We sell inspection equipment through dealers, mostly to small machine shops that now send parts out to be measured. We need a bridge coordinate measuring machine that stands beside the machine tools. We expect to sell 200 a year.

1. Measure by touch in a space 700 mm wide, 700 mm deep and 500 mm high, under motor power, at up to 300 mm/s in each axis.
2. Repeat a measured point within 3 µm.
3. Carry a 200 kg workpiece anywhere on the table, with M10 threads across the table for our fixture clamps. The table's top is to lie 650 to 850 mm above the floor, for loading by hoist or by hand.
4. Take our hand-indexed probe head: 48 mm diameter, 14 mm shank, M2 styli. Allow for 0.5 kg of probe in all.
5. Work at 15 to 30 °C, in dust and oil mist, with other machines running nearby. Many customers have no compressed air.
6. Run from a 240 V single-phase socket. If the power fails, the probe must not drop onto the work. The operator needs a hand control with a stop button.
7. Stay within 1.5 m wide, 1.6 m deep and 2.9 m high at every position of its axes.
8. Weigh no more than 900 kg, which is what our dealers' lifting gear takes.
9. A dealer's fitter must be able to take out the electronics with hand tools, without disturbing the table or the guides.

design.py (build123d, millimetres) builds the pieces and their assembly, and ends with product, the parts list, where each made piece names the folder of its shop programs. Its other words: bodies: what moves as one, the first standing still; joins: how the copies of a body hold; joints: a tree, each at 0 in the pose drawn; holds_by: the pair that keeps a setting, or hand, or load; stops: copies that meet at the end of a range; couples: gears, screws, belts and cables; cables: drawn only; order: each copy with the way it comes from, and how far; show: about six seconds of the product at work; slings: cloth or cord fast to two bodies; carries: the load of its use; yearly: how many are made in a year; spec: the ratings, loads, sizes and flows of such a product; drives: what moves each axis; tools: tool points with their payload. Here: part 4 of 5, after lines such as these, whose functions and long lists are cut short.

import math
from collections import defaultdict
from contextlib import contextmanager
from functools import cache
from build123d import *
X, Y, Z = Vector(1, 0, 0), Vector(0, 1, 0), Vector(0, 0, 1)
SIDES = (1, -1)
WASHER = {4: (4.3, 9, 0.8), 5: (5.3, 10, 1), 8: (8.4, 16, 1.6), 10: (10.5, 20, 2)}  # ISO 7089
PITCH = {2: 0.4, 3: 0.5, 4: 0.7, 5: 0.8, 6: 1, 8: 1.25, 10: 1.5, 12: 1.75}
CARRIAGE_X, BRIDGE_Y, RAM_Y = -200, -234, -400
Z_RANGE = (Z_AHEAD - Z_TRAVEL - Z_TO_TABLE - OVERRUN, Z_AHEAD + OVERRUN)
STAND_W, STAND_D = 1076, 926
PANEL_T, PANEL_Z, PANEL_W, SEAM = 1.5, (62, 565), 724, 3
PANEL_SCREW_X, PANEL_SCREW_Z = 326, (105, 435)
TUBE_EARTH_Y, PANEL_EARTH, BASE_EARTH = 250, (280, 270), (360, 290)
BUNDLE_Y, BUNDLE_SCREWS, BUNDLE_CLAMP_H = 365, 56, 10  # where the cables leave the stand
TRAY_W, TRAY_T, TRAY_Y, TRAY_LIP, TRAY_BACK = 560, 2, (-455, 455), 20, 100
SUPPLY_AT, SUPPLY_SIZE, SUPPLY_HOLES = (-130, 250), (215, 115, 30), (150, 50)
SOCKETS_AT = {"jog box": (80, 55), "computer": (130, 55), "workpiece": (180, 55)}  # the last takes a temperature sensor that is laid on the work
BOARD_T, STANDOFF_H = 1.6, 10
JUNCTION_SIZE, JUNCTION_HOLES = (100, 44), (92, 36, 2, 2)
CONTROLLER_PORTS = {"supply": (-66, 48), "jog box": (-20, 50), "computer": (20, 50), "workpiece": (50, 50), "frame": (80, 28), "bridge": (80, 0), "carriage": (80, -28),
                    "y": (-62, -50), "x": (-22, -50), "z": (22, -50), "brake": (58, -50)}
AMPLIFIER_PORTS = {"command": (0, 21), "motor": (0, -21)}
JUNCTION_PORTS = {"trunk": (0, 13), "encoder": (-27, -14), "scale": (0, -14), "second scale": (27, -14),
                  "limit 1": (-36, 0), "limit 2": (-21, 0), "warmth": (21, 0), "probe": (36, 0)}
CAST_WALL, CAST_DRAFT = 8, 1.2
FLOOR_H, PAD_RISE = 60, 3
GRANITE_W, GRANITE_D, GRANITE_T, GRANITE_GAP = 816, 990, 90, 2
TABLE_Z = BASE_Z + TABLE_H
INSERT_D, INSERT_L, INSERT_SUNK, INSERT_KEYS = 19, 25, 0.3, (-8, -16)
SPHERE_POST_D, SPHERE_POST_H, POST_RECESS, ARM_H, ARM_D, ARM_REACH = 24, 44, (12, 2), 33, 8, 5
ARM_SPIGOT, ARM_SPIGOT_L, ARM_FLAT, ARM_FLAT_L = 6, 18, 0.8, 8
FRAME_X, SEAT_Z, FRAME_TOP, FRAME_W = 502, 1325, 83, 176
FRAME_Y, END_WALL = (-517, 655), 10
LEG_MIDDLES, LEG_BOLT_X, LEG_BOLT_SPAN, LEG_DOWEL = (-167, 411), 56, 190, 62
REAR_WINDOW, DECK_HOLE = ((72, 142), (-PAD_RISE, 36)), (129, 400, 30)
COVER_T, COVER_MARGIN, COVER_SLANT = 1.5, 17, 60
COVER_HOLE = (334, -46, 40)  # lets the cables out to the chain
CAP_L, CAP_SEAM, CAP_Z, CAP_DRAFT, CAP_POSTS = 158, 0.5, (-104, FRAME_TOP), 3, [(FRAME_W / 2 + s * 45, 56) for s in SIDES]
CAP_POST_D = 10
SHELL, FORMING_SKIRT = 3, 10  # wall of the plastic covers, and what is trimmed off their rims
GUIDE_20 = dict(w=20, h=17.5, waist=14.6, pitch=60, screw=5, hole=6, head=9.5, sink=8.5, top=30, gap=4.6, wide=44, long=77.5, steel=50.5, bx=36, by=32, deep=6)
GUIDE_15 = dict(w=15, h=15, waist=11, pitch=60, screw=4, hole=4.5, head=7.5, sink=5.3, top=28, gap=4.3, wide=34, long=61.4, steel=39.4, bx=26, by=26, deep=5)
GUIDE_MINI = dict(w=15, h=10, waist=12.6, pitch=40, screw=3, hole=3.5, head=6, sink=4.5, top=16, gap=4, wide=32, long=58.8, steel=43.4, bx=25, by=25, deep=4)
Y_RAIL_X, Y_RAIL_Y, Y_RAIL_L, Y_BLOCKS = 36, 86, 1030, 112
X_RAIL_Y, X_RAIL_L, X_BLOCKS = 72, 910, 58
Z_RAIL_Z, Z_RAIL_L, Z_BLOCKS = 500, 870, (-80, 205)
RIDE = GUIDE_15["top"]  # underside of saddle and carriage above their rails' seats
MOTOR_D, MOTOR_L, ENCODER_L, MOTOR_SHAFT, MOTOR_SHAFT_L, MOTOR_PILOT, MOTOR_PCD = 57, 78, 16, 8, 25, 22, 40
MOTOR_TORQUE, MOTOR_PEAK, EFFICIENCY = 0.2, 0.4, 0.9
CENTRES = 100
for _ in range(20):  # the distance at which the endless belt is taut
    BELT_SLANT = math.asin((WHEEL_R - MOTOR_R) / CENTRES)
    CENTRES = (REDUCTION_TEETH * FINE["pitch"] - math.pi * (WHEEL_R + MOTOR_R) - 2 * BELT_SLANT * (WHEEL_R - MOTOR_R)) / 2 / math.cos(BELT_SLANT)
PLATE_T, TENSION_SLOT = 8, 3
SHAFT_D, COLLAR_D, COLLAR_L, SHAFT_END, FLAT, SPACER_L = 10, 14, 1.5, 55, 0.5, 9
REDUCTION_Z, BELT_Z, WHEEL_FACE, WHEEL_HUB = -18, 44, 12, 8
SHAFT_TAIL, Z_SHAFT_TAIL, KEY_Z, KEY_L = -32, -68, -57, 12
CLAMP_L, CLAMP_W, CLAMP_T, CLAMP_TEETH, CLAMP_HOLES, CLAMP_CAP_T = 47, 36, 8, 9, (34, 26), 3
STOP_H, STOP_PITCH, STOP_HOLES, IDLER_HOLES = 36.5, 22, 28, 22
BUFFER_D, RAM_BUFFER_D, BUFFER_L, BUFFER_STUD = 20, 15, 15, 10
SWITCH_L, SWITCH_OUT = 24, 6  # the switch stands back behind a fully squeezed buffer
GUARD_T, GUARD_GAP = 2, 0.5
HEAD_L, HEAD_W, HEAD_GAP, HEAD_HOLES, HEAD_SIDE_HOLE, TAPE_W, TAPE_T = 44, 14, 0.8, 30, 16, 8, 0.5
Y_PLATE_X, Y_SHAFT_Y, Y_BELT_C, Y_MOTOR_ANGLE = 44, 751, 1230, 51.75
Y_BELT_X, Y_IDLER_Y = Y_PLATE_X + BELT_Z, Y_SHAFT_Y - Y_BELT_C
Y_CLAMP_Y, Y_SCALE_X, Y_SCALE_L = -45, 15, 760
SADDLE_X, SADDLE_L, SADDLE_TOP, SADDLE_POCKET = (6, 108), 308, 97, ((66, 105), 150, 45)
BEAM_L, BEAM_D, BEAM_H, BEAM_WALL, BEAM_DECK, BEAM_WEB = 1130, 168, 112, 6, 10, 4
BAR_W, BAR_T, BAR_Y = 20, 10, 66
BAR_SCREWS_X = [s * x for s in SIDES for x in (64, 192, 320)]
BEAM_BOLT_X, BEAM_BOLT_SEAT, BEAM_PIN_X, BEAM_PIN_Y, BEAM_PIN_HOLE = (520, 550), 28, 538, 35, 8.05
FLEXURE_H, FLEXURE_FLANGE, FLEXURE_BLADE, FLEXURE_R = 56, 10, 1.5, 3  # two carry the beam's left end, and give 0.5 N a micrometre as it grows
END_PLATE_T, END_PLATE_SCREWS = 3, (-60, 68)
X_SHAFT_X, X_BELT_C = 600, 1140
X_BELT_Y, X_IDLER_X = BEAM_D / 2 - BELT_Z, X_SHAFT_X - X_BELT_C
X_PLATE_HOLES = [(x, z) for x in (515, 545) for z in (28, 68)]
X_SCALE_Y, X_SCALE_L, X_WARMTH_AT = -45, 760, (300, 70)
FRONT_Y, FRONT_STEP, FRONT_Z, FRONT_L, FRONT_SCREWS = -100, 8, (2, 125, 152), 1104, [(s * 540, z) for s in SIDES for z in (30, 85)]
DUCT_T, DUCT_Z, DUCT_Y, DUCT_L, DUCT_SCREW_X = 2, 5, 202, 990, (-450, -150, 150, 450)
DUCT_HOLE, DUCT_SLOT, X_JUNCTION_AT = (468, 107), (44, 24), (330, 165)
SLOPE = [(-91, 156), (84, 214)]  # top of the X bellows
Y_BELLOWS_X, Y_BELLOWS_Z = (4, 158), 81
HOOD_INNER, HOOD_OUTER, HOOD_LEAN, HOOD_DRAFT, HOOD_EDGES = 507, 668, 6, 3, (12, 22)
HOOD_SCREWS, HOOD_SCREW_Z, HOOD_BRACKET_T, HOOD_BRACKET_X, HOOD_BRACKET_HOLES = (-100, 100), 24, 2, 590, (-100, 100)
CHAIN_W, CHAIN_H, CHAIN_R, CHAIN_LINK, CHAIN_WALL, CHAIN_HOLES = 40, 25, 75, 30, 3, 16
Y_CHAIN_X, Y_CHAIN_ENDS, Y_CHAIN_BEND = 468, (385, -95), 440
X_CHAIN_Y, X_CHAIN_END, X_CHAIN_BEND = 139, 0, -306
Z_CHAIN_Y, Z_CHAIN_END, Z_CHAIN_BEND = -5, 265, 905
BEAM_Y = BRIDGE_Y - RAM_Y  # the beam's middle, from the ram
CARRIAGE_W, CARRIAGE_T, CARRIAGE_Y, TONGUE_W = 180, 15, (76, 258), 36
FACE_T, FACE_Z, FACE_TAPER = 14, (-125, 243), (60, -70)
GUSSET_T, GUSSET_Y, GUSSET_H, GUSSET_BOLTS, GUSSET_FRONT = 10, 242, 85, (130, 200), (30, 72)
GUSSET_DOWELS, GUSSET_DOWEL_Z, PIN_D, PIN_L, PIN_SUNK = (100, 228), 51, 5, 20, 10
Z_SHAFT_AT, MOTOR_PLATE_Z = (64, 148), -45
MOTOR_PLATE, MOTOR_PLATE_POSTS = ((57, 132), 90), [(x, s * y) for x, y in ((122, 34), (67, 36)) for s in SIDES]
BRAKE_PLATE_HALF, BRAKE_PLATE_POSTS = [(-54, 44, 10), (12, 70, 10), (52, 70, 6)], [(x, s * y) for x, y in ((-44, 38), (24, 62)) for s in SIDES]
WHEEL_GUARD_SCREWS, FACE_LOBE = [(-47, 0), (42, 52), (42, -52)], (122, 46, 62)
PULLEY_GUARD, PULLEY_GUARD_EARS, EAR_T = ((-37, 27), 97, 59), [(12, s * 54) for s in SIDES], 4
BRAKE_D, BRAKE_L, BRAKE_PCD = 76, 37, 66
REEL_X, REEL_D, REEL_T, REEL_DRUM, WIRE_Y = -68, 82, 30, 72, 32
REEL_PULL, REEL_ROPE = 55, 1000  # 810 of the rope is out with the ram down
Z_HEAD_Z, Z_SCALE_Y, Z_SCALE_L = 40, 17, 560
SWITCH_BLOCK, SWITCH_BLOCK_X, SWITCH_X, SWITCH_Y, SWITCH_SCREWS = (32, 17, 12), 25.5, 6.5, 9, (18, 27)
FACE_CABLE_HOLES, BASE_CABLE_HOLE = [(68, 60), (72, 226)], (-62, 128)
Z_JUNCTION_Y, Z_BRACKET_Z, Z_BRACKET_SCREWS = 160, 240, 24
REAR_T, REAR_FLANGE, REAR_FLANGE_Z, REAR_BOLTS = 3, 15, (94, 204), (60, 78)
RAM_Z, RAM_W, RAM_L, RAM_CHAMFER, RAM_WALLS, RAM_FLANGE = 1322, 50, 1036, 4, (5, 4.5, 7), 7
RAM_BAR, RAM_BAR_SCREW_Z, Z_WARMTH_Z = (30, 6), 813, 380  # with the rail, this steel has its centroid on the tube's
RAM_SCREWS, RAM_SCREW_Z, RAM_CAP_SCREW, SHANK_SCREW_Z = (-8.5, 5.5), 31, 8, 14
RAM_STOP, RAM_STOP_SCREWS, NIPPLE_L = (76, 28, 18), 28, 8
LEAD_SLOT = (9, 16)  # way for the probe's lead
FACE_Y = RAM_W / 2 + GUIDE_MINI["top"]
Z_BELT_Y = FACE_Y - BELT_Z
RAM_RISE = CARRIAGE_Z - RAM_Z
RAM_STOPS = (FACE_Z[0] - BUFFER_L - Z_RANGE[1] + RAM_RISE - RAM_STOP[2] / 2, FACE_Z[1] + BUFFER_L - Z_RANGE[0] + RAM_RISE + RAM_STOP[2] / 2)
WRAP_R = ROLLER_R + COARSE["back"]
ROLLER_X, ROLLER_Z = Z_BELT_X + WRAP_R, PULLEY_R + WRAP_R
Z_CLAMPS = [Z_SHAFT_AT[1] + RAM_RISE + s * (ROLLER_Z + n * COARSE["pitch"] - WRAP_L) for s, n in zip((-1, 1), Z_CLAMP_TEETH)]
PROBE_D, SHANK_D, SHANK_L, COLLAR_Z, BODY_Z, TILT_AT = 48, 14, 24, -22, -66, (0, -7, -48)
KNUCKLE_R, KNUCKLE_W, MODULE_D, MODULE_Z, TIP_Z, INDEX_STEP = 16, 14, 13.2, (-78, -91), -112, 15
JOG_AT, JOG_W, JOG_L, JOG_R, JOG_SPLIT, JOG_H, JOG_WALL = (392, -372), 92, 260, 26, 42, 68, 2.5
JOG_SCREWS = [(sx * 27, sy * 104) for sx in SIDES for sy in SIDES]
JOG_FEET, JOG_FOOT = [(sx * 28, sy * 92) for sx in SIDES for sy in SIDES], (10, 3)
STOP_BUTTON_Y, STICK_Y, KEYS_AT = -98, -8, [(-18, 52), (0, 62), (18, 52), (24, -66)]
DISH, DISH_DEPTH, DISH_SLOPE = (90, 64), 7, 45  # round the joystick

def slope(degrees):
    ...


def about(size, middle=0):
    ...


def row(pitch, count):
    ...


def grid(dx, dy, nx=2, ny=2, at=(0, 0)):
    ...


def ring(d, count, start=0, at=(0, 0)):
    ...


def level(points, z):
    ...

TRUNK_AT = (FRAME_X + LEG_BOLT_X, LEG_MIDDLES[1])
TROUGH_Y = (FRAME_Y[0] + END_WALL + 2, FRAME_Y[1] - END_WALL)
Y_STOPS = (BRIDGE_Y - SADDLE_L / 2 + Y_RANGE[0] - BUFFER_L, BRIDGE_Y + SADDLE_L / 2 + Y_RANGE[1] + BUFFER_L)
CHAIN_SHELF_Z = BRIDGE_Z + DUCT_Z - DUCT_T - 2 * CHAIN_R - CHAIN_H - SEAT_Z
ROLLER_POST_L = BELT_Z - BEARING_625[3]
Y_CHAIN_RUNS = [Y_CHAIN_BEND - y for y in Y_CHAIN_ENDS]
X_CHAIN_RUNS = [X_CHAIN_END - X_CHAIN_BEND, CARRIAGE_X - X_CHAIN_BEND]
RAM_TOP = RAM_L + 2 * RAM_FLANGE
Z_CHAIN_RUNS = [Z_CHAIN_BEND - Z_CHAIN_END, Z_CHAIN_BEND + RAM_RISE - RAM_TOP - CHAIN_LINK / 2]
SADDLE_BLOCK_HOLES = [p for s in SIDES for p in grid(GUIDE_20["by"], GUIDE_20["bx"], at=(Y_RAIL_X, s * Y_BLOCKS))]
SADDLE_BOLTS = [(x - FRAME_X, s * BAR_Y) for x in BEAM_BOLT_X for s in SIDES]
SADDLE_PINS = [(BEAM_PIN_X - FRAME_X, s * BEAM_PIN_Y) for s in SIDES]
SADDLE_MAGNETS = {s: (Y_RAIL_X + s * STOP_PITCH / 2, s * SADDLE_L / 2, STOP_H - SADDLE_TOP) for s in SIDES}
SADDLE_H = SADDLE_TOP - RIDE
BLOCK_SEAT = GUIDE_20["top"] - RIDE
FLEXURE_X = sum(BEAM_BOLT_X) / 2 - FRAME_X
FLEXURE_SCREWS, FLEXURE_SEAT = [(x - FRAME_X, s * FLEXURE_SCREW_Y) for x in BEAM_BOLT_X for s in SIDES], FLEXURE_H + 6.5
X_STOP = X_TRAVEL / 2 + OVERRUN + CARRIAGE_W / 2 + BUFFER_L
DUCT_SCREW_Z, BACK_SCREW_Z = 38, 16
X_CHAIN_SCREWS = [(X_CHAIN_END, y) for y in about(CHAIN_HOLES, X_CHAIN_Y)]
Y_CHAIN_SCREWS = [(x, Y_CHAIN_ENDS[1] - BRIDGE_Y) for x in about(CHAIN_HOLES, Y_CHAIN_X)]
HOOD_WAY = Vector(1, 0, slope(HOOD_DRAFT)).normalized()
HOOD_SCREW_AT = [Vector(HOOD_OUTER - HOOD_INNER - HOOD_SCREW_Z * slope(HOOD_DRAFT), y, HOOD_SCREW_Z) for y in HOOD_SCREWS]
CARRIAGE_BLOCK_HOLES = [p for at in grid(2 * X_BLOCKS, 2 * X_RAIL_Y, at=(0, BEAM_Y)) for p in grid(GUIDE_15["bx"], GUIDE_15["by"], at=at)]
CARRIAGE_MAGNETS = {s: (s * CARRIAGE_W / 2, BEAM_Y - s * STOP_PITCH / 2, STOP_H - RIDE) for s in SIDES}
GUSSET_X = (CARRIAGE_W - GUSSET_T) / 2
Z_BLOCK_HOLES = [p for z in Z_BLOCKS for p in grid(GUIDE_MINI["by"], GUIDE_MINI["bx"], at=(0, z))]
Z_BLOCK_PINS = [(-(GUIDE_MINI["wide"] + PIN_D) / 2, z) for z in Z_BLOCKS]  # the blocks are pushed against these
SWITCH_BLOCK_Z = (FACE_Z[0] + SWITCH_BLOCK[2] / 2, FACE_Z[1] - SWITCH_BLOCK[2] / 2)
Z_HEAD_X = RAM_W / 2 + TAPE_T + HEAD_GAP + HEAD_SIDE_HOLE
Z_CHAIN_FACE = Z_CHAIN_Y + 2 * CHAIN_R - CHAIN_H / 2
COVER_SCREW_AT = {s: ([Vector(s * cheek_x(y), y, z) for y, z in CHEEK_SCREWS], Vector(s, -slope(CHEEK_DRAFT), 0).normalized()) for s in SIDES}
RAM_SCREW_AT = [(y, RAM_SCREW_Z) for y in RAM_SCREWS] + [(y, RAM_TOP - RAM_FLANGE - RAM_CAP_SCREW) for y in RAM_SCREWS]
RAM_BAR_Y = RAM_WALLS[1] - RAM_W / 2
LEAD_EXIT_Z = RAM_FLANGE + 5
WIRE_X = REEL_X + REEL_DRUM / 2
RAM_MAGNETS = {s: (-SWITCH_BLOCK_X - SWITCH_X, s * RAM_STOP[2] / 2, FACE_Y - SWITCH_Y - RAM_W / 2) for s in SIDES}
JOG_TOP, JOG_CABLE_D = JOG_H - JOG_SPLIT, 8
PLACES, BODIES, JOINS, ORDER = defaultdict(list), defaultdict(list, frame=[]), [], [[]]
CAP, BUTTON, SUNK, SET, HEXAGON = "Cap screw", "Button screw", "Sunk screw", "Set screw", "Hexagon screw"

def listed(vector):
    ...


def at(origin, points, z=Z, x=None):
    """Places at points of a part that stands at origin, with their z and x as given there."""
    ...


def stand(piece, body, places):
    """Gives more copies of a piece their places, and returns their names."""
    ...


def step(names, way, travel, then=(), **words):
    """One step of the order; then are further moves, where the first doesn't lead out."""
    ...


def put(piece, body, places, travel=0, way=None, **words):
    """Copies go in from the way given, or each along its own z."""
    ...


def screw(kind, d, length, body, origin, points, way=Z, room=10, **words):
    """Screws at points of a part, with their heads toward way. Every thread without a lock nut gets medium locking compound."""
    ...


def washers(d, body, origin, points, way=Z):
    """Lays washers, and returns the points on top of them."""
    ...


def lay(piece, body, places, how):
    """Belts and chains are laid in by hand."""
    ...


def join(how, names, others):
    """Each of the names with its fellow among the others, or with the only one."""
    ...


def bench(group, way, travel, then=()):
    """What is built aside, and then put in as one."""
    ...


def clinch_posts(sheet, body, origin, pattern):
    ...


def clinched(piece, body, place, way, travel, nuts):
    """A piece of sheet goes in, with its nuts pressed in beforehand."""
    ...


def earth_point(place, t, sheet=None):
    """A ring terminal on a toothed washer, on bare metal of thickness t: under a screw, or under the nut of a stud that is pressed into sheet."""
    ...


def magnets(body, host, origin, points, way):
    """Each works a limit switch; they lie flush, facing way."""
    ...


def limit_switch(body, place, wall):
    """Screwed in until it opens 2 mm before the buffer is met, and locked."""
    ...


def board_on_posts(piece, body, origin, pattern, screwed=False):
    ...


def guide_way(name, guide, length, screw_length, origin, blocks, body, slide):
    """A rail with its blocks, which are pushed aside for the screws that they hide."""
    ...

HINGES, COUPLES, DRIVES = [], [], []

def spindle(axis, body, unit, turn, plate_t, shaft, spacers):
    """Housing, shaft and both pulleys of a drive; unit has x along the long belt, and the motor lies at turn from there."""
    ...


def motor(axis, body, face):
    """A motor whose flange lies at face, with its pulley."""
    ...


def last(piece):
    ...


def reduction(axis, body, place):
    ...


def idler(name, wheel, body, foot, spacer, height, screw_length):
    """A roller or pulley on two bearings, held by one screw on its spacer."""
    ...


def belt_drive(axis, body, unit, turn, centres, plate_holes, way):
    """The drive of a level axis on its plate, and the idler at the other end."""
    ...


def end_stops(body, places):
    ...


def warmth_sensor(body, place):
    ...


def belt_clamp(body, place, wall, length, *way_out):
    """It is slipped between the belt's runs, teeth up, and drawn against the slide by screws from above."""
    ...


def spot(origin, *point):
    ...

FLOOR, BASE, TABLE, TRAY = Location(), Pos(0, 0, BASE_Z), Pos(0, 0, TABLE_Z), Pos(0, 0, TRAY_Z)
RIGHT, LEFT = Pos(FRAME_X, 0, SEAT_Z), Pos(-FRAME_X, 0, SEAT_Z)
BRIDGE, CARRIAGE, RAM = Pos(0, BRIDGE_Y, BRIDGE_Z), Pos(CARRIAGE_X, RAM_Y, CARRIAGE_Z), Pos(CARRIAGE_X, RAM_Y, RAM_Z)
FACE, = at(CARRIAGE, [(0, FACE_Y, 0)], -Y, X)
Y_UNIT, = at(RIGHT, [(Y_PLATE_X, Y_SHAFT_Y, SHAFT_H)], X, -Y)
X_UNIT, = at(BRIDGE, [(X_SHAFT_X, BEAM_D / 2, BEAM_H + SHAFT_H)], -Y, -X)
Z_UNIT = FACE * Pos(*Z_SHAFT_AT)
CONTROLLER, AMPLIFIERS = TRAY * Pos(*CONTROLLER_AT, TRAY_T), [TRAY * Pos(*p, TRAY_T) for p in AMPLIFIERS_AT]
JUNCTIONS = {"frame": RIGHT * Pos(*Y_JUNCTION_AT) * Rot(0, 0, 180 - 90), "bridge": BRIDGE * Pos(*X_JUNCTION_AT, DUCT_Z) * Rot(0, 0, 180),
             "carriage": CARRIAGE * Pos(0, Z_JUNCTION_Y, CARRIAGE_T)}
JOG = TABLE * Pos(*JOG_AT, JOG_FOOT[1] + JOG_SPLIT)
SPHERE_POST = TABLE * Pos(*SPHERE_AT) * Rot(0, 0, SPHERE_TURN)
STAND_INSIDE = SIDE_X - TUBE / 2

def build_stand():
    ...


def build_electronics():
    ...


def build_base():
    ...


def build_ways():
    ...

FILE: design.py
def build_bridge():
    right, left = (BRIDGE * Rot(0, 0, a) * Pos(FRAME_X, 0, 0) for a in (0, 180))
    with bench("bridge", Z, 150):
        beam = put("Beam", "bridge", [BRIDGE])
        join("glue", put("Balance bar", "bridge", at(BRIDGE, [(0, s * BAR_Y, BEAM_WALL + BAR_T / 2) for s in SIDES], Z, X), BEAM_L + 10, X), beam)
        screw(BUTTON, 4, 12, "bridge", BRIDGE, [(x, BAR_Y, 0) for x in BAR_SCREWS_X], -Z)
        with bench("right saddle", -Z, 30):
            driven = put("Saddle", "bridge", [right])
            join("press", put("Dowel 8x20", "bridge", at(right, level(SADDLE_PINS, -14)), 30), driven)
            for s, point in SADDLE_MAGNETS.items():
                magnets("bridge", driven, right, [point], s * Y)
            put("Read head", "bridge", at(right, [(Y_SCALE_X, 0, -SADDLE_H)], Z, Y), 30, -Z)
            screw(CAP, 3, 30, "bridge", right, [(Y_SCALE_X, y, 25 - SADDLE_H) for y in about(HEAD_HOLES)])
        put("Flexure", "bridge", [left * Pos(FLEXURE_X, 0) * Rot(0, 0, a) for a in (0, 180)], 20, -Z)
        for place, seat, length in ((right, BEAM_BOLT_SEAT, 45), (left, FLEXURE_FLANGE, 30)):
            put("Washer M8", "bridge", at(place, level(SADDLE_BOLTS, -seat), -Z), SADDLE_H)
            screw(CAP, 8, length, "bridge", place, level(SADDLE_BOLTS, -seat - WASHER[8][2]), -Z, room=50)
        put("Left saddle", "bridge", [left], 70, -Z)
        screw(CAP, 6, 16, "bridge", left, level(FLEXURE_SCREWS, -FLEXURE_SEAT), -Z)
        for s in SIDES:
            guide_way("X", GUIDE_15, X_RAIL_L, 16, BRIDGE * Pos(0, s * X_RAIL_Y, BEAM_H), about(2 * X_BLOCKS, CARRIAGE_X), "bridge", "carriage")
        join("glue", put("X scale", "bridge", [BRIDGE * Pos(0, X_SCALE_Y, BEAM_H)], 40), beam)
        end_stops("bridge", [BRIDGE * Pos(s * X_STOP, 0, BEAM_H) * Rot(0, 0, -90 * s) for s in (-1, 1)])
        warmth_sensor("bridge", *at(BRIDGE, [(X_WARMTH_AT[0], BEAM_D / 2, X_WARMTH_AT[1])], Y, X))
    for place in (right, left):
        screw(CAP, 5, 30, "bridge", place, level(SADDLE_BLOCK_HOLES, 25 + BLOCK_SEAT - SADDLE_H))
    lay("Y belt", "frame", [Y_UNIT * Pos(0, 0, BELT_Z)], "threaded")
    belt_clamp("bridge", *at(right, [(Y_BELT_X, Y_CLAMP_Y, -SADDLE_H)], Z, Y), SADDLE_H - SADDLE_POCKET[2], 30, 40 * X, 250 * Z)
    for a in (0, 180):
        place = BRIDGE * Rot(0, 0, a)
        bracket = place * Pos(HOOD_INNER, 0, 0)
        clinched("Hood bracket", "bridge", bracket, Z, 50, at(bracket, [p - HOOD_WAY * (SHELL + HOOD_BRACKET_T) for p in HOOD_SCREW_AT], -HOOD_WAY))
        screw(BUTTON, 4, 10, "bridge", place, [(HOOD_BRACKET_X, y, HOOD_BRACKET_T) for y in HOOD_BRACKET_HOLES])
    for s in SIDES:
        put("End plate", "bridge", at(BRIDGE, [(s * (BEAM_L + END_PLATE_T) / 2 - END_PLATE_T / 2, 0, 0)], X, Y), 30, s * X)
        screw(BUTTON, 4, 10, "bridge", BRIDGE, [(s * (BEAM_L / 2 + END_PLATE_T), y, BEAM_H - BEAM_DECK / 2) for y in END_PLATE_SCREWS], s * X)
    belt_drive("x", "bridge", X_UNIT, 90, X_BELT_C, [spot(BRIDGE, x, BEAM_D / 2 + PLATE_T, z) for x, z in X_PLATE_HOLES], Y)
    with bench("chain duct", Y, 60):
        duct = put("Chain duct", "bridge", [BRIDGE])
        nuts = at(BRIDGE, level(X_CHAIN_SCREWS, DUCT_Z - DUCT_T), -Z) + at(BRIDGE, level(Y_CHAIN_SCREWS, DUCT_Z)) + at(BRIDGE, [(x, DUCT_Y - DUCT_T, BACK_SCREW_Z) for x in DUCT_SCREW_X], -Y)
        join("press", put("Clinch nut", "bridge", nuts, 10), duct)
        clinch_posts(duct, "bridge", JUNCTIONS["bridge"], JUNCTION_HOLES)
        join("snap", put("Duct grommet", "bridge", [BRIDGE * Pos(*DUCT_HOLE, DUCT_Z)], 15), duct)
    screw(BUTTON, 4, 8, "bridge", BRIDGE, [(x, BEAM_D / 2 + DUCT_T, DUCT_SCREW_Z) for x in DUCT_SCREW_X], Y)
    board_on_posts("Junction board", "bridge", JUNCTIONS["bridge"], JUNCTION_HOLES)
    put("Cover spacer", "bridge", at(BRIDGE, [(x, -BEAM_D / 2, z) for x, z in FRONT_SCREWS], -Y), 20)
    put("Front cover", "bridge", [BRIDGE], 40, -Y)
    screw(BUTTON, 4, 25, "bridge", BRIDGE, [(x, FRONT_Y - COVER_T, z) for x, z in FRONT_SCREWS], -Y)


def build_ram():
    h, cap = RAM_W / 2, RAM * Pos(0, 0, RAM_TOP - RAM_FLANGE)
    ram = put("Ram", "ram", [RAM])
    with bench("ram bar", Z, RAM_L):
        join("glue", put("Ram bar", "ram", [RAM * Pos(0, RAM_BAR_Y)]), ram)
        warmth_sensor("ram", *at(RAM, [(0, RAM_BAR_Y + RAM_BAR[1], Z_WARMTH_Z)], Y, Z))
    screw(SUNK, 4, 10, "ram", RAM, [(0, -h, RAM_BAR_SCREW_Z)], -Y)
    put("Ram foot", "ram", [RAM * Pos(0, 0, RAM_FLANGE)], 40, -Z)
    put("Ram cap", "ram", [cap], 30)
    join("press", put("Grommet", "ram", at(RAM, [(sum(LEAD_SLOT) / 2, h, LEAD_EXIT_Z)], Y), 15), ["Ram-1"])
    screw(SUNK, 3, 12, "ram", RAM, [(-h, y, z) for y, z in RAM_SCREW_AT], -X)
    guide_way("Z", GUIDE_MINI, Z_RAIL_L, 12, *at(RAM, [(0, h, Z_RAIL_Z)], Y, Z), [z + RAM_RISE - Z_RAIL_Z for z in Z_BLOCKS], "ram", "carriage")
    for s, place in zip(SIDES, at(RAM, [(0, h, z) for z in RAM_STOPS], Y, -X)):
        magnets("ram", put("Ram stop", "ram", [place], 20), place, [RAM_MAGNETS[s]], s * Y)
        screw(CAP, 5, 25, "ram", place, [(x, 0, RAM_STOP[1] - 9) for x in about(RAM_STOP_SCREWS)])
    join("glue", put("Z scale", "ram", at(RAM, [(h, Z_SCALE_Y, Z_HEAD_Z + RAM_RISE - sum(Z_RANGE) / 2)], X, Z), 20), ["Ram-1"])
    put("Ram clamp", "ram", Z_CLAMP_PLACES, 20)


Z_CLAMP_PLACES = at(RAM, [(RAM_W / 2 + CLAMP_T, Z_BELT_Y, z) for z in Z_CLAMPS], X, Z)
Z_MOTOR_PLATE = Z_UNIT * Rot(0, 0, 180) * Pos(0, 0, MOTOR_PLATE_Z)
Z_MOTOR, Z_BRAKE = Z_MOTOR_PLATE * Pos(CENTRES, 0, 0) * Rot(180, 0, 0), Z_MOTOR_PLATE * Rot(180, 0, 0)
SWITCH_BLOCKS = at(FACE, [(SWITCH_BLOCK_X, z, 0) for z in SWITCH_BLOCK_Z], Z, X)
Z_HEAD, = at(CARRIAGE, [(RAM_W / 2 + RIDE, Z_SCALE_Y, Z_HEAD_Z)], X, Z)


def build_z_slide():
    plate = put("Face plate", "carriage", [FACE])
    join("press", put("Dowel 5x20", "carriage", at(FACE, level(Z_BLOCK_PINS, -PIN_SUNK)), 20), plate)
    put("Ram buffer", "carriage", [at(FACE, [(0, z, -FACE_T / 2)], way)[0] for z, way in zip(FACE_Z, (-Y, Y))], 15)
    put("Switch block", "carriage", SWITCH_BLOCKS, 20)
    for place, way in zip(SWITCH_BLOCKS, (-Y, Y)):
        screw(CAP, 3, 30, "carriage", place, [(x, 0, SWITCH_BLOCK[1]) for x in SWITCH_SCREWS])
        limit_switch("carriage", *at(place, [Vector(SWITCH_X, 0, SWITCH_Y) + way * SWITCH_BLOCK[2] / 2], way, Z), SWITCH_BLOCK[2])
    with bench("ram", -Y, 60):
        build_ram()
    screw(CAP, 3, 12, "carriage", FACE, level(Z_BLOCK_HOLES, 5 - FACE_T), -Z)
    posts = [(Z_HEAD_X, z) for z in about(HEAD_HOLES, Z_HEAD_Z)]
    put("Head spacer", "carriage", at(FACE, level(posts, 0)), 20)
    put("Read head", "carriage", [Z_HEAD], 40)
    screw(CAP, 3, 40, "carriage", FACE, level(posts, FACE_Y - Z_SCALE_Y + HEAD_W / 2))
    put("Spring reel", "carriage", [FACE * Pos(REEL_X, Z_SHAFT_AT[1])], 70)
    screw(CAP, 6, 16, "carriage", FACE, [(REEL_X, Z_SHAFT_AT[1], 6.5 - FACE_T)], -Z)
    put("Wire nipple", "ram", at(RAM, [(WIRE_X, WIRE_Y, RAM_STOPS[0] - RAM_STOP[2] / 2)], -Z), 20)
    clinched("Chain bracket", "carriage", CARRIAGE, Y, 20, at(CARRIAGE, [(x, Z_CHAIN_FACE - 2, Z_CHAIN_END) for x in about(CHAIN_HOLES)], -Y))
    screw(BUTTON, 4, 10, "carriage", CARRIAGE, [(x, FACE_Y + FACE_T + 2, Z_BRACKET_Z - 11) for x in about(Z_BRACKET_SCREWS)], Y)
    spindle("z", "carriage", Z_UNIT, 180, FACE_T, "Z drive shaft", 2)
    for s, name, clamp in zip(SIDES, ("z upper roller", "z lower roller"), ("Ram clamp-2", "Ram clamp-1")):
        idler(name, "Idler roller", "carriage", FACE * Pos(ROLLER_X, Z_SHAFT_AT[1] + s * ROLLER_Z), "Roller post", ROLLER_POST_L, 60)
        COUPLES.append({"follows": name, "drive": "z", "ratio": -math.degrees(1 / WRAP_R), "between": [last("Idler roller"), clamp], "belt": "Z belt-1"})
    lay("Z belt", "carriage", [Z_UNIT * Pos(0, 0, BELT_Z)], "threaded")
    put("Clamp cap", "ram", Z_CLAMP_PLACES, 20)
    for place in Z_CLAMP_PLACES:
        screw(CAP, 4, 16, "ram", place, level(grid(*CLAMP_HOLES), CLAMP_CAP_T))
    put("Pulley guard", "carriage", [Z_UNIT], 70)
    screw(CAP, 4, 12, "carriage", Z_UNIT, level(PULLEY_GUARD_EARS, EAR_T))
    put("Motor plate spacer", "carriage", at(Z_MOTOR_PLATE, level(MOTOR_PLATE_POSTS, PLATE_T)), 30, Y)
    with bench("z motor plate", Y, 60):
        put("Motor plate", "carriage", [Z_MOTOR_PLATE])
        motor("z", "carriage", Z_MOTOR)
    reduction("z", "carriage", Z_UNIT * Rot(0, 0, 180) * Pos(0, 0, REDUCTION_Z - SPACER_L))
    screw(CAP, 5, 40, "carriage", Z_MOTOR_PLATE, washers(5, "carriage", Z_MOTOR_PLATE, level(MOTOR_PLATE_POSTS, 0), -Z), -Z)
    put("Motor plate spacer", "carriage", at(Z_MOTOR_PLATE, level(BRAKE_PLATE_POSTS, PLATE_T)), 30, Y)
    put("Brake plate", "carriage", [Z_MOTOR_PLATE], 60, Y)
    screw(CAP, 5, 40, "carriage", Z_MOTOR_PLATE, level(BRAKE_PLATE_POSTS, 0), -Z)
    put("Key", "z shaft", at(Z_UNIT, [(SHAFT_D / 2 - 1.8, 0, KEY_Z)], X, Z), 10)
    step(stand("Brake body", "carriage", [Z_BRAKE]) + stand("Brake rotor", "z shaft", [Z_BRAKE * Rot(0, 0, 180)]), Y, 40)
    screw(CAP, 4, 45, "carriage", Z_BRAKE, level(ring(BRAKE_PCD, 3, 60), BRAKE_L))
    put("Wheel guard", "carriage", [Z_MOTOR_PLATE], 140, Y)
    screw(BUTTON, 4, 8, "carriage", Z_MOTOR_PLATE, level(WHEEL_GUARD_SCREWS, -GUARD_T), -Z)


def build_carriage():
    with bench("carriage", Z, 60):
        plate = put("Carriage base", "carriage", [CARRIAGE])
        for s, point in CARRIAGE_MAGNETS.items():
            magnets("carriage", plate, CARRIAGE, [point], s * X)
        for s in SIDES:
            with bench(f"gusset {len(PLACES['Gusset']) + 1}", Z, 30):
                gusset = put("Gusset", "carriage", at(CARRIAGE, [(s * GUSSET_X, 0, 0)], X, Y))
                pins = at(CARRIAGE, [(s * GUSSET_X, y, CARRIAGE_T + PIN_SUNK) for y in GUSSET_DOWELS], -Z) + at(CARRIAGE, [(s * GUSSET_X, FACE_Y + FACE_T + PIN_SUNK, GUSSET_DOWEL_Z)], -Y)
                join("press", put("Dowel 5x20", "carriage", pins, 20), gusset)
        screw(CAP, 4, 20, "carriage", CARRIAGE, [(s * GUSSET_X, y, 5) for s in SIDES for y in GUSSET_BOLTS], -Z)
        put("Read head", "carriage", [CARRIAGE * Pos(0, BEAM_Y + X_SCALE_Y)], 30, -Z)
        screw(CAP, 3, 16, "carriage", CARRIAGE, [(x, BEAM_Y + X_SCALE_Y, CARRIAGE_T - 4) for x in about(HEAD_HOLES)])
    screw(CAP, 4, 16, "carriage", CARRIAGE, level(CARRIAGE_BLOCK_HOLES, CARRIAGE_T - 3))
    lay("X belt", "bridge", [X_UNIT * Pos(0, 0, BELT_Z)], "threaded")
    belt_clamp("carriage", CARRIAGE * Pos(0, BEAM_Y + X_BELT_Y), CARRIAGE_T, 20, -25 * Y, 130 * X, 150 * Z)
    board_on_posts("Junction board", "carriage", JUNCTIONS["carriage"], JUNCTION_HOLES, screwed=True)
    with bench("z slide", -Y, 250):
        build_z_slide()
    screw(CAP, 4, 25, "carriage", FACE, [(s * GUSSET_X, z, 0) for s in SIDES for z in GUSSET_FRONT])


CHAIN_OUT, CHAIN_IN = CHAIN_R + CHAIN_H / 2, CHAIN_R - CHAIN_H / 2
Y_CHAIN, = at(FLOOR, [(Y_CHAIN_X, Y_CHAIN_BEND, SEAT_Z + CHAIN_SHELF_Z + CHAIN_OUT)], Z, Y)
X_CHAIN, = at(BRIDGE, [(X_CHAIN_BEND, X_CHAIN_Y, DUCT_Z + CHAIN_OUT)], Z, -X)
Z_CHAIN, = at(CARRIAGE, [(0, Z_CHAIN_Y + CHAIN_R, Z_CHAIN_BEND)], -Y, Z)
SLINGS = []


def build_chains():
    for piece, lies_on, place, runs, ends in (("Y chain", "bridge", Y_CHAIN, Y_CHAIN_RUNS, [("frame", 8, 4 - CHAIN_OUT, Z), ("bridge", 8, CHAIN_OUT - 4, -Z)]),
                                              ("X chain", "carriage", X_CHAIN, X_CHAIN_RUNS, [("bridge", 8, 4 - CHAIN_OUT, Z), ("carriage", 10, CHAIN_IN + 4, Z)]),
                                              ("Z chain", "carriage", Z_CHAIN, Z_CHAIN_RUNS, [("carriage", 8, -CHAIN_IN - 4, -Z), ("ram", 10, CHAIN_IN + 4, Z)])):
        SLINGS.append(lay(piece, lies_on, [place], "threaded") + [body for body, *_ in ends])
        for run, (body, length, z, way) in zip(runs, ends):
            over_the_lip = {"room": 2 * CHAIN_H, "then": [-100 * X]} if body == "frame" else {}
            screw(BUTTON, 4, length, body, place, [(-run, y, z) for y in about(CHAIN_HOLES)], way, **over_the_lip)


Y_BELLOWS = {"Front Y bellows": (TROUGH_Y[0], BRIDGE_Y - SADDLE_L / 2), "Rear Y bellows": (BRIDGE_Y + SADDLE_L / 2, TROUGH_Y[1])}
X_BELLOWS = {"Left X bellows": (-BEAM_L / 2, CARRIAGE_X - CARRIAGE_W / 2), "Right X bellows": (CARRIAGE_X + CARRIAGE_W / 2, BEAM_L / 2)}
SLOPE_RUN = Vector(0, *SLOPE[1]) - Vector(0, *SLOPE[0])


def build_covers():
    for body, (piece, (start, _)) in zip(("bridge", "frame"), Y_BELLOWS.items()):
        names = put(piece, body, at(FLOOR, [(x, start, SEAT_Z + Y_BELLOWS_Z) for x in (FRAME_X + Y_BELLOWS_X[1], -FRAME_X - Y_BELLOWS_X[0])], Z, Y), 60)
        join("glue", names * 2, ["Right frame-1", "Left frame-1", "Saddle-1", "Left saddle-1"])  # hook-and-loop tape on the end plates
        SLINGS.extend([name, "frame", "bridge"] for name in names)
    for k, (piece, (start, _)) in zip((2, 1), X_BELLOWS.items()):
        names = put(piece, "carriage", at(BRIDGE, [(start, *SLOPE[0])], X.cross(SLOPE_RUN), X), 60)
        join("glue", names * 2, [f"End plate-{k}", f"Gusset-{k}"])  # hook-and-loop tape on the end plates
        SLINGS.append(names + ["bridge", "carriage"])
    clinched("Rear plate", "carriage", CARRIAGE, SLOPE_RUN.normalized(), 240, [nut for points, way in COVER_SCREW_AT.values() for nut in at(CARRIAGE, [p - way * (SHELL + REAR_T) for p in points], -way)])
    screw(BUTTON, 4, 10, "carriage", CARRIAGE, [(s * GUSSET_X, GUSSET_Y + REAR_T, z) for s in SIDES for z in REAR_BOLTS], Y)
    put("Back cover", "bridge", [BRIDGE], 150, Y)
    screw(BUTTON, 4, 6, "bridge", BRIDGE, [(x, DUCT_Y + COVER_T, BACK_SCREW_Z) for x in DUCT_SCREW_X], Y)
    put("Carriage cover", "carriage", [CARRIAGE], 400, -Y)
    for points, way in COVER_SCREW_AT.values():
        screw(BUTTON, 4, 8, "carriage", CARRIAGE, points, way)
    for s, name in zip(SIDES, ("Right", "Left")):
        hood, cap = BRIDGE * Pos(s * HOOD_INNER, 0, 0), at(FLOOR, [(s * (FRAME_X + FRAME_W / 2), FRAME_Y[1] + CAP_SEAM, SEAT_Z)], Y, -X)
        put(f"{name} hood", "bridge", [hood], 260)
        screw(BUTTON, 4, 8, "bridge", hood, [(s * p.X, p.Y, p.Z) for p in HOOD_SCREW_AT], Vector(s * HOOD_WAY.X, 0, HOOD_WAY.Z))
        posts = [(x - FRAME_W / 2, z) for x, z in CAP_POSTS]
        put("Cap post", "frame", at(cap[0], level(posts, -END_WALL - CAP_SEAM)), 20)
        put("Rear cap", "frame", cap, 180)
        screw(BUTTON, 4, 10, "frame", cap[0], level(posts, CAP_L))
    for s, piece in zip(SIDES, ("Rear panel", "Front panel")):
        panel = at(FLOOR, [(0, s * STAND_D / 2, PANEL_Z[0])], s * Y, -s * X)
        with bench(piece.lower(), s * Y, 60):
            earth_point(panel[0] * Pos(*PANEL_EARTH) * Rot(180, 0, 90), PANEL_T, put(piece, "frame", panel))
        screw(BUTTON, 5, 8, "frame", panel[0], [(x, z - PANEL_Z[0], PANEL_T) for x in about(2 * PANEL_SCREW_X) for z in PANEL_SCREW_Z])


PROBE_PLUG, = at(RAM, [(0, PROBE_D / 2 + 5, -13)], Y)
JOG_PLUG, = at(TRAY, [(SOCKETS_AT["jog box"][0], TRAY_Y[1], SOCKETS_AT["jog box"][1])], Y)
JOG_SLEEVE, = at(JOG, [(0, JOG_L / 2, 0)], Y)


def build_probe():
    module, stylus, ball = (RAM * Pos(0, TILT_AT[1], z) for z in (*MODULE_Z, TIP_Z))
    step(stand("Head mount", "ram", [RAM]) + stand("Head lamp", "ram", at(RAM, [(0, 2 - PROBE_D / 2, -13)], -Y))
         + stand("Head body", "head", [RAM]) + stand("Head knuckle", "stylus", [RAM * Pos(*TILT_AT)]) + stand("Probe module", "stylus", [module]), -Z, 40)
    screw(SET, 5, 12, "ram", RAM, [(0, 0.02 - SHANK_D / 2 - 12, SHANK_SCREW_Z)], -Y)
    join("press", put("Probe plug", "ram", [PROBE_PLUG], 15), ["Head mount-1"])  # plugged in
    step(stand("Stylus", "stylus", [stylus]) + stand("Stylus ball", "stylus", [ball]), -Z, 10)
    join("glue", ["Stylus ball-1"], ["Stylus-1"])
    put("Sphere post", "frame", [SPHERE_POST], 30)
    put("Sphere arm", "frame", at(SPHERE_POST, [(SPHERE_POST_D / 2, 0, ARM_H)], X, Z), 30)
    screw(SET, 6, 6, "frame", SPHERE_POST, [(0, 0, ARM_H + ARM_SPIGOT / 2 - ARM_FLAT + 6)])
    put("Reference sphere", "frame", [SPHERE_POST * Pos(SPHERE_POST_D / 2 + ARM_REACH, 0, ARM_H)], 20)


def build_jog_box():
    with bench("jog box", Z, 100):
        put("Jog top", "frame", [JOG])
        put("Stop ring", "frame", [JOG * Pos(0, STOP_BUTTON_Y, JOG_TOP)], 10)
        for piece, points, seat, rise, nut in (("Stop button", [(0, STOP_BUTTON_Y)], JOG_TOP, 1, 16), ("Joystick", [(0, STICK_Y)], JOG_TOP - DISH_DEPTH, 0, 30), ("Jog key", KEYS_AT, JOG_TOP, 0, 12)):
            put(piece, "frame", at(JOG, level(points, seat + rise)), 40)
            put(f"Panel nut M{nut}", "frame", at(JOG, level(points, seat - JOG_WALL), -Z), 40)
        put("Cable sleeve", "frame", [JOG_SLEEVE], 20, -Z)
        bottom = put("Jog bottom", "frame", [JOG], 30, -Z)
        put("Tapping screw", "frame", at(JOG, level(JOG_SCREWS, -JOG_WALL), -Z), 60)
        feet = put("Rubber foot", "frame", at(JOG, level(JOG_FEET, -JOG_SPLIT)), 10, -Z)
        join("glue", feet, bottom)
    join("rests", feet, ["Base-1" if x > 0 else "Granite-1" for x, _ in JOG_FEET])
    join("press", put("Jog plug", "frame", [JOG_PLUG], 20), ["Panel socket-1"])  # plugged in and held by its coupling ring


for build in (build_stand, build_electronics, build_base, build_ways, build_bridge, build_carriage, build_chains, build_covers, build_probe, build_jog_box):
    build()


def copies(name, piece):
    return [place * piece for place in PLACES[name]]


# ---------------------------------------------------------------- cables
def through(body, origin, *points):
    return [(body, spot(origin, *p)) for p in points]


def cable(d, *runs, finish="black rubber"):
    """A cable along runs of corners, each rounded to four diameters or as far as its legs allow."""
    corners = [corner for run in runs for corner in run]
    marks = [(*corners[0], corners[1][1] - corners[0][1])]
    for (_, a), (body, b), (_, c) in zip(corners, corners[1:], corners[2:]):
        reach = min(4 * d * slope((b - a).get_angle(c - b) / 2), 0.49 * (b - a).length, 0.49 * (c - b).length)
        marks += [(body, b, c - a)] if reach < 1.5 else [(body, b - (b - a).normalized() * reach, b - a), (body, b + (c - b).normalized() * reach, c - b)]
    marks.append((*corners[-1], corners[-1][1] - corners[-2][1]))
    return {"d": d, "finish": finish, "through": [[body, listed(p), listed(way.normalized())] for body, p, way in marks]}


def plugged(body, board, port, rise=40):
    """Up from a plug on a board."""
    return through(body, board, (*port, STANDOFF_H + BOARD_T + 2), (*port, STANDOFF_H + BOARD_T + rise))


def into_junction(body, port, rise=30):
    return plugged(body, JUNCTIONS[body], JUNCTION_PORTS[port], rise)[::-1]


def tail(body, piece, k, point, way, length=20):
    """Out of a bought part's lead."""
    return through(body, PLACES[piece][k], point, Vector(point) + way * length)


def switch_tail(body, k, length=20):
    return tail(body, "Limit switch", k, (0, 0, SWITCH_OUT - SWITCH_L), -Z, length)


def sensor_tail(body, k):
    return tail(body, "Temperature sensor", k, (17, 0, 2.5), X, 14)


def in_chain(place, runs, fixed, moving, side):
    """Round a chain's loop, from its fixed end to the moving one."""
    r = CHAIN_R / math.cos(math.pi / 12)
    bend = [(r * math.sin(a), side, -r * math.cos(a)) for a in (math.pi * (k + 0.5) / 6 for k in range(6))]
    return through(fixed, place, (-runs[0] - CHAIN_LINK / 2, side, -CHAIN_R), *bend) + through(moving, place, (-runs[1], side, CHAIN_R))


LANE = 6.2  # from one cable of a bundle to the next


def to_leg(lane):
    """From the tray up into the base, and through the right rear leg."""
    s, x = lane * LANE, STAND_INSIDE - LANE / 2
    return through("frame", FLOOR, (x, BUNDLE_Y + s, 240), (x, BUNDLE_Y + s, 600), (TRUNK_AT[0], TRUNK_AT[1] + s, 600), (TRUNK_AT[0], TRUNK_AT[1] + s, 760))


def to_trough(lane):
    x, y = DECK_HOLE[0], DECK_HOLE[1] + (lane - 2.5) * LANE
    return to_leg(lane) + through("frame", RIGHT, (70, y - 10, -130), (x - 10, y, -60), (x, y, -30), (x, y, 48))


def to_bridge(lane):
    """Out of the way cover, round the Y chain and up into the duct."""
    s, (y, z, _), x = lane * LANE, COVER_HOLE, Y_CHAIN_X - FRAME_X
    return (to_leg(lane - 1) + through("frame", RIGHT, (LEG_BOLT_X, y + s, -160), (LEG_BOLT_X, y + s, z), (x + s, y + s, z)) + in_chain(Y_CHAIN, Y_CHAIN_RUNS, "frame", "bridge", -s)
            + through("bridge", BRIDGE, (Y_CHAIN_X + s, DUCT_HOLE[1] + 2, -CHAIN_H / 2 + DUCT_Z - DUCT_T), (Y_CHAIN_X + s, DUCT_HOLE[1] + 2, 62 + s)))


def to_carriage(lane):
    s = (lane + 1) * LANE
    return (to_bridge(lane) + through("bridge", BRIDGE, (250, X_CHAIN_Y - 20 + s, 56), (90, X_CHAIN_Y + s, DUCT_Z + CHAIN_H / 2)) + in_chain(X_CHAIN, X_CHAIN_RUNS, "bridge", "carriage", -s)
            + through("carriage", CARRIAGE, (50 + s, BEAM_Y + X_CHAIN_Y + s, 28), (50 + s, GUSSET_Y - 20, 32)))


def from_controller(port, rise=60):
    return plugged("frame", CONTROLLER, CONTROLLER_PORTS[port], rise)


def from_amplifier(k):
    return plugged("frame", AMPLIFIERS[k], AMPLIFIER_PORTS["motor"], 70 + 10 * k)


def terminal(k):
    """Down to a screw of the power supply."""
    x, y = SUPPLY_SIZE[0] / 2 - 8, row(9.5, 9)[k]
    return through("frame", TRAY * Pos(*SUPPLY_AT, TRAY_T), (x, y, 50 + 3 * k), (x, y, 19))


def inlet_tab(k):
    return tail("frame", "Mains inlet", 0, (row(7, 3)[k], 0, -32), -Z, 30)


def round_x_plate(z, y):
    """Round the X drive's plate to its motor."""
    return through("bridge", BRIDGE, (530, 140, z), (650, 140, z), (650, y, z), (X_SHAFT_X + 26, y, z))


def through_face(k, dx=0):
    x, z = FACE_CABLE_HOLES[k]
    return through("carriage", FACE, (x + dx, z, 14), (x + dx, z, -34 if z < GUSSET_H else -100))


def lug(k):
    return tail("frame", "Earth lug", k, (16, 0, 2), X)


Y_MOTOR_AT = spot(Y_UNIT * Rot(0, 0, Y_MOTOR_ANGLE), CENTRES, 0, 0) - RIGHT.position
Z_MOTOR_X, LEAD_X = Z_SHAFT_AT[0] - CENTRES, sum(LEAD_SLOT) / 2
BROWN, BLUE, GREEN, RED, ORANGE = "#6a4020 plastic", "#2050b0 plastic", "#50a030 plastic", "#c02020 plastic", "#e0701c plastic"

CABLES = [
    cable(2.8, inlet_tab(0), terminal(8), finish=BROWN),
    cable(2.8, inlet_tab(2), terminal(7), finish=BLUE),
    cable(2.8, inlet_tab(1), lug(0)[::-1], finish=GREEN),
    cable(2.8, lug(1), through("frame", TRAY, (-160, 335, 60)), terminal(6), finish=GREEN),
    *[cable(2.8, lug(a), through("frame", FLOOR, *slack), lug(b)[::-1], finish=GREEN) for a, b, slack in (
        (2, 3, [(270, 345, 150), (420, 290, 150)]), (4, 8, [(-440, 200, 200), (-330, 250, 130), (-280, 430, 240)]), (5, 9, [(440, -200, 200), (330, -250, 130), (280, -430, 240)]),
        (6, 7, [(440, 270, 590)]))],
    *[cable(3.4, terminal(k)[::-1], plugged("frame", CONTROLLER, (CONTROLLER_PORTS["supply"][0] + dx, CONTROLLER_PORTS["supply"][1]))[::-1], finish=finish)
      for k, dx, finish in ((0, -3.8, RED), (3, 3.8, "black plastic"))],

    *[cable(5, from_controller(port), tail("frame", "Panel socket", k, (0, 0, -14), -Z, 40)[::-1]) for k, port in enumerate(SOCKETS_AT)],
    *[cable(5, from_controller(axis, 45), plugged("frame", board, AMPLIFIER_PORTS["command"], 45)[::-1]) for axis, board in zip("yxz", AMPLIFIERS)],
    cable(5, through("frame", JOG_PLUG, (0, 0, 52), (0, 0, 125)), through("frame", FLOOR, (440, 580, 420), (455, 580, TABLE_Z + 12), (455, 480, TABLE_Z + 3), (450, -110, TABLE_Z + 3)),
          through("frame", JOG_SLEEVE, (0, 0, 50), (0, 0, -6)), finish=ORANGE),
    *[cable(1.5, through("frame", JOG_SLEEVE, (0, 0, -6), (0, 0, -20)), through("frame", JOG, *points)) for points in (
        [(25, 70, -8), (25, -60, -8), (0, STOP_BUTTON_Y + 20, -4), (0, STOP_BUTTON_Y + 7.5, -4)], [(-8, 30, -12), (0, STICK_Y, -14), (0, STICK_Y, JOG_TOP - DISH_DEPTH - 26)],
        *[[(x, 70, -6), (x, y, -6), (x, y, JOG_TOP - 18)] for x, y in KEYS_AT])],
    # Y axis
    cable(5, from_amplifier(0), to_trough(2), through("frame", RIGHT, (114, 590, 48), (114, 630, 18), (114, Y_MOTOR_AT.Y, 18), (114, Y_MOTOR_AT.Y, Y_MOTOR_AT.Z + MOTOR_D / 2))),
    cable(6, from_controller("frame"), to_trough(3), into_junction("frame", "trunk", 36)),
    cable(3, through("frame", RIGHT, (130, Y_MOTOR_AT.Y, Y_MOTOR_AT.Z + 24.5), (130, Y_MOTOR_AT.Y, 24), (132, 620, 24), (138, 590, 42)), into_junction("frame", "encoder")),
    cable(3, switch_tail("frame", 0), through("frame", RIGHT, (64, Y_STOPS[0] - 38, STOP_H), (64, Y_STOPS[0] + 20, 4), (64, 470, 4), (70, 484, 17), (114, 484, 17), (114, 484, 42)), into_junction("frame", "limit 1")),
    cable(3, switch_tail("frame", 1, 14), through("frame", RIGHT, (112, Y_STOPS[1] + 32, STOP_H), (114, 560, 38)), into_junction("frame", "limit 2")),
    cable(2, sensor_tail("frame", 0), through("frame", RIGHT, (154, 460, 40)), into_junction("frame", "warmth")),
    # X axis
    cable(5, from_amplifier(1), to_bridge(2), round_x_plate(42, 16)),
    cable(6, from_controller("bridge"), to_bridge(1), into_junction("bridge", "trunk", 50)),
    cable(3, round_x_plate(30, -2)[::-1], through("bridge", BRIDGE, (420, 178, 46)), into_junction("bridge", "encoder")),
    cable(3, through("bridge", BRIDGE * Pos(FRAME_X, 0, 0), (Y_SCALE_X, HEAD_L / 2, -80), (Y_SCALE_X, 36, -80), (4.4, 56, -80), (4.4, 56, -3), (-14, 74, -3), (-30, DUCT_HOLE[1] - 6, -16), (-30, DUCT_HOLE[1] - 6, 40)),
          into_junction("bridge", "scale")),
    *[cable(3, switch_tail("bridge", k, 16), through("bridge", BRIDGE, (s * (X_STOP + 34), 96, BEAM_H + STOP_H), (s * (X_STOP + 20), 96, 84), (330 + 30 * s, 100, 84)), into_junction("bridge", port, 44))
      for k, s, port in ((2, -1, "limit 1"), (3, 1, "limit 2"))],
    cable(2, sensor_tail("bridge", 1), into_junction("bridge", "warmth")),
    # Z axis
    cable(5, from_amplifier(2), to_carriage(-2), through("carriage", CARRIAGE, (Z_MOTOR_X, 205, 70), (Z_MOTOR_X, 155, 84), (Z_MOTOR_X, 155, Z_SHAFT_AT[1] - MOTOR_D / 2))),
    cable(4, from_controller("brake"), to_carriage(0), through("carriage", CARRIAGE, (Z_SHAFT_AT[0], 190, 70), (Z_SHAFT_AT[0], 112, 80), (Z_SHAFT_AT[0], 112, Z_SHAFT_AT[1] - BRAKE_D / 2))),
    cable(6, from_controller("carriage"), to_carriage(-1), through("carriage", CARRIAGE, (20, 210, 72)), into_junction("carriage", "trunk", 46)),
    cable(3, through("carriage", CARRIAGE, (Z_MOTOR_X, 172, Z_SHAFT_AT[1] - 24.5), (Z_MOTOR_X, 172, 90)), into_junction("carriage", "encoder")),
    cable(3, tail("carriage", "Read head", 1, (-HEAD_L / 2, 0, -14), -X), through("carriage", CARRIAGE, (*BASE_CABLE_HOLE, -14), (*BASE_CABLE_HOLE, 56)), into_junction("carriage", "scale")),
    cable(3, tail("carriage", "Read head", 2, (HEAD_L / 2, 0, -8), X, 24), through("carriage", FACE, (FACE_CABLE_HOLES[0][0] + 2, 86, 22)), through_face(0, 2), into_junction("carriage", "second scale")),
    cable(3, switch_tail("carriage", 4), through("carriage", FACE, (FACE_CABLE_HOLES[0][0] - 2, -30, 14)), through_face(0, -2), into_junction("carriage", "limit 1", 38)),
    cable(3, switch_tail("carriage", 5, 16), through_face(1), through("carriage", CARRIAGE, (20, 150, 110)), into_junction("carriage", "limit 2", 44)),
    cable(2, into_junction("carriage", "warmth", 38)[::-1], through("carriage", CARRIAGE, (8, 145, 100), (8, 145, 210)), in_chain(Z_CHAIN, Z_CHAIN_RUNS, "carriage", "ram", 3),
          through("ram", RAM, (-3, Z_CHAIN_Y - 2, RAM_TOP - 40)), sensor_tail("ram", 2)[::-1]),
    cable(3, into_junction("carriage", "probe")[::-1], through("carriage", CARRIAGE, (12, 145, 100), (12, 145, 210)), in_chain(Z_CHAIN, Z_CHAIN_RUNS, "carriage", "ram", 0),
          through("ram", RAM, (0, Z_CHAIN_Y - 2, RAM_TOP - 40), (LEAD_X, 9.5, 120), (LEAD_X, 9.5, LEAD_EXIT_Z + 18), (LEAD_X, 9.5, LEAD_EXIT_Z), (LEAD_X, 76, LEAD_EXIT_Z), (0, 76, -13)), through("ram", PROBE_PLUG, (0, 0, 24))),
    cable(1.5, through("carriage", CARRIAGE, (WIRE_X, WIRE_Y, Z_SHAFT_AT[1] - 26)), through("ram", RAM, (WIRE_X, WIRE_Y, RAM_STOPS[0] - RAM_STOP[2] / 2 - NIPPLE_L)), finish="steel"),  # the reel's wire
]


def made(material, finish, *names, **words):
    return {name: {"folder": name.lower().replace(" ", "_"), "material": material, "finish": finish, **words} for name in names}


def bought(name, material, finish, grams, **words):
    return {"bought": name, "material": material, "finish": finish, "grams": grams, **words}


def threads(male, d, points, way, length, pitch=None):
    return [{"male": male, "d": d, "pitch": pitch or PITCH[d], "from": listed(Vector(p)), "to": listed(Vector(p) + way * length)} for p in points]


def guide_set(axis, name, guide, length, grams_a_metre, block_grams):
    return {f"{axis} rail": bought(f"{name}, {length} long", STEEL_BEARING, "steel", round(grams_a_metre * length / 1000)),
            f"{axis} block": bought(f"{name}, {length} long", STEEL_BEARING, "steel", block_grams,
                                    threads=threads(False, guide["screw"], level(grid(guide["bx"], guide["by"]), guide["top"]), -Z, guide["deep"]))}


def chain(runs):
    length = round(sum(runs) + math.pi * CHAIN_R + CHAIN_LINK)
    return bought(f"energy chain {CHAIN_W} x {CHAIN_H}, R {CHAIN_R}, {length} long, with end links and strain-relief combs", "PA6", "black plastic", round(0.45 * length))


def pulley(name, grams, screw, bore, hub, wall):
    return bought(name, ALUMINIUM, "aluminium", grams, threads=[thread for way in (X, Y) for thread in threads(False, screw, [way * bore / 2 + Z * hub / 2], way, wall)])


def panel_nut(d, pitch, height, grams):
    return bought(f"panel nut M{d} x {pitch}", "brass C360", "nickel", grams, threads=threads(False, d, [ORIGIN], Z, height, pitch))


ORIGIN = (0, 0, 0)
ALUMINIUM, SHEET_ALUMINIUM, STEEL, SHEET_STEEL, STAINLESS, STEEL_BEARING = "aluminium 6061-T6", "aluminium 5052-H32", "mild steel S235", "steel DC01", "stainless steel 303", "bearing steel 100Cr6"
DARK, GREY, WHITE, BLACK = "#45484c paint", "#9fa3a3 paint", "#deded8 paint", "#161618 paint"
STANDARDS = {CAP: "ISO4762", BUTTON: "ISO7380", SUNK: "ISO10642", SET: "ISO4026", HEXAGON: "ISO4017"}
MOTOR = f"DC servo motor 24 V 80 W, {MOTOR_TORQUE} N m, 4 A, peak 8 A, 57 x 94, with encoder"
BRAKE = "spring-applied brake 2 N m, 24 V, 0.62 A, bore 10, 76 x 37, flange"
HEAD = "manually indexed probe head 48 mm, 168 locked positions, shank 14, with touch-trigger module on a magnetic seat"
STYLUS = "stylus M2, 20 long, with ruby ball 2 mm"

PIECES = {
    **made(STEEL, DARK, "Cross tube", "Side tube", "Post", "Weld bush"),
    **made(SHEET_STEEL, DARK, "Side panel", "Front panel", "Rear panel"),
    **made("galvanised steel DX51D", "zinc steel", "Tray", "Hood bracket", "Chain bracket"),
    **made("FR4", "green plastic", "Controller board", "Amplifier board", "Junction board"),
    **made("cast iron", GREY, "Base", threads=threads(False, 4, [(*BASE_EARTH, FLOOR_H)], -Z, CAST_WALL)),
    **made("cast iron", GREY, "Right frame", threads=threads(False, CAP_POST_D, [(x, FRAME_Y[1], z) for x, z in CAP_POSTS], -Y, END_WALL)),
    **made("cast iron", GREY, "Left frame", threads=threads(False, CAP_POST_D, [(-x, FRAME_Y[1], z) for x, z in CAP_POSTS], -Y, END_WALL)),
    **made(SHEET_STEEL, GREY, "Right way cover", "Left way cover", "Chain shelf"),
    **made("ABS", GREY, "Rear cap"),
    **made("ABS", WHITE, "Right hood", "Left hood", "Carriage cover"),
    **made("ABS", "#4a4d50 plastic", "Jog top", "Jog bottom"),
    **made("PA12", "black plastic", "Wheel guard", "Pulley guard"),
    **made(SHEET_ALUMINIUM, BLACK, "Front cover", "Chain duct", "End plate"),
    **made(SHEET_ALUMINIUM, WHITE, "Back cover", "Rear plate"),
    **made(ALUMINIUM, "#18181b anodised", "Beam", "Ram", "Ram foot", "Ram cap", "Ram stop", "Belt clamp", "Ram clamp"),
    **made(ALUMINIUM, "aluminium", "Saddle", "Left saddle", "Flexure", "Carriage base", "Gusset", "Face plate"),
    **made(STEEL, "zinc steel", "Y drive plate"),
    **made(ALUMINIUM, "aluminium", "X drive plate", "Motor plate", "Brake plate", "Bearing housing", "Idler roller", "Idler bracket", "End stop", "Switch block"),
    **made(STEEL, "zinc steel", "Balance bar", "Ram bar"),
    **made(STEEL_BEARING, "blackened steel", "Ball seat", "Vee block"),
    **made("steel C45", "steel", "Drive shaft", "Z drive shaft"),
    **made(SHEET_STEEL, "blackened steel", "Clamp cap"),
    **made(STAINLESS, "stainless steel", "Shaft spacer", "Idler spacer", "Roller post", "Sphere arm"),
    **made(STAINLESS, "stainless steel", "Cap post", threads=threads(True, CAP_POST_D, [ORIGIN], Z, 12)),
    **made(STAINLESS, "stainless steel", "Table insert", threads=threads(False, 10, [ORIGIN], -Z, INSERT_L)),
    **made(STAINLESS, "stainless steel", "Sphere post", threads=threads(True, 10, [(0, 0, -3)], -Z, 11)),
    "Granite": bought(f"granite surface plate {GRANITE_W} x {GRANITE_D} x {GRANITE_T}, lapped to grade 0, bored for inserts", "granite", "#3d3e40 paint", 196000),
    **guide_set("Y", "profile rail and carriage 20, standard, 17.8 kN", GUIDE_20, Y_RAIL_L, 2210, 300),
    **guide_set("X", "profile rail and carriage 15, standard, 11.4 kN", GUIDE_15, X_RAIL_L, 1450, 180),
    **guide_set("Z", "miniature profile rail and carriage 15, long, 6.4 kN", GUIDE_MINI, Z_RAIL_L, 1060, 92),
    **{f"{axis} scale": bought(f"steel tape scale, 20 um pitch, self-adhesive, with reference mark, {length} long", "stainless steel 420", "gold", round(length * 0.03))
       for axis, length in zip("YXZ", (Y_SCALE_L, X_SCALE_L, Z_SCALE_L))},
    "Read head": bought("optical encoder read head 0.1 um, 5 V 0.15 A, RS-422", "zinc", "black plastic", 35, threads=threads(False, 3, [(x, 0, 0) for x in about(HEAD_HOLES)], -Z, 7)),
    "Limit switch": bought("magnetic proximity sensor M8 x 1, 24 V, PNP, NC, 8 mT", "brass C360", "nickel", 12, threads=threads(True, 8, [(0, 0, SWITCH_OUT)], -Z, SWITCH_L, 1)),
    "Temperature sensor": bought("surface temperature sensor, NTC 10k, 0.1 K, screw-on", ALUMINIUM, "aluminium", 4),
    **{name: bought(f"rubber bump stop {d} x {BUFFER_L} M{stud}, one stud {BUFFER_STUD} mm", "rubber", "black rubber", grams, threads=threads(True, stud, [ORIGIN], -Z, BUFFER_STUD))
       for name, d, stud, grams in (("Buffer", BUFFER_D, 6, 12), ("Ram buffer", RAM_BUFFER_D, 4, 6))},
    "Disc spring": bought("disc spring DIN 2093 A, 20 x 10.2 x 1.1, 1520 N", "spring steel", "blackened steel", 2),
    "Wire nipple": bought(f"screw nipple for 1.5 mm wire rope, 6 x {NIPPLE_L}", "brass C360", "nickel", 2),
    "Motor stator": bought(MOTOR, STEEL, "black paint", 820, threads=threads(False, 4, level(ring(MOTOR_PCD, 4, 45), 0), Z, 8)),
    "Motor rotor": bought(MOTOR, STEEL, "steel", 330),
    "Brake body": bought(BRAKE, STEEL, "zinc steel", 764),
    "Brake rotor": bought(BRAKE, STEEL, "steel", 53),
    "Key": bought(f"parallel key DIN6885 A 3 x 3 x {KEY_L}, steel C45", "steel C45", "steel", 1),
    "Spring reel": bought(f"constant-force spring balancer reel {REEL_PULL} N, {REEL_ROPE / 1000:g} m of wire rope, {REEL_D} x {REEL_T}", STEEL, "black paint", 480, threads=threads(False, 6, [ORIGIN], Z, 12)),
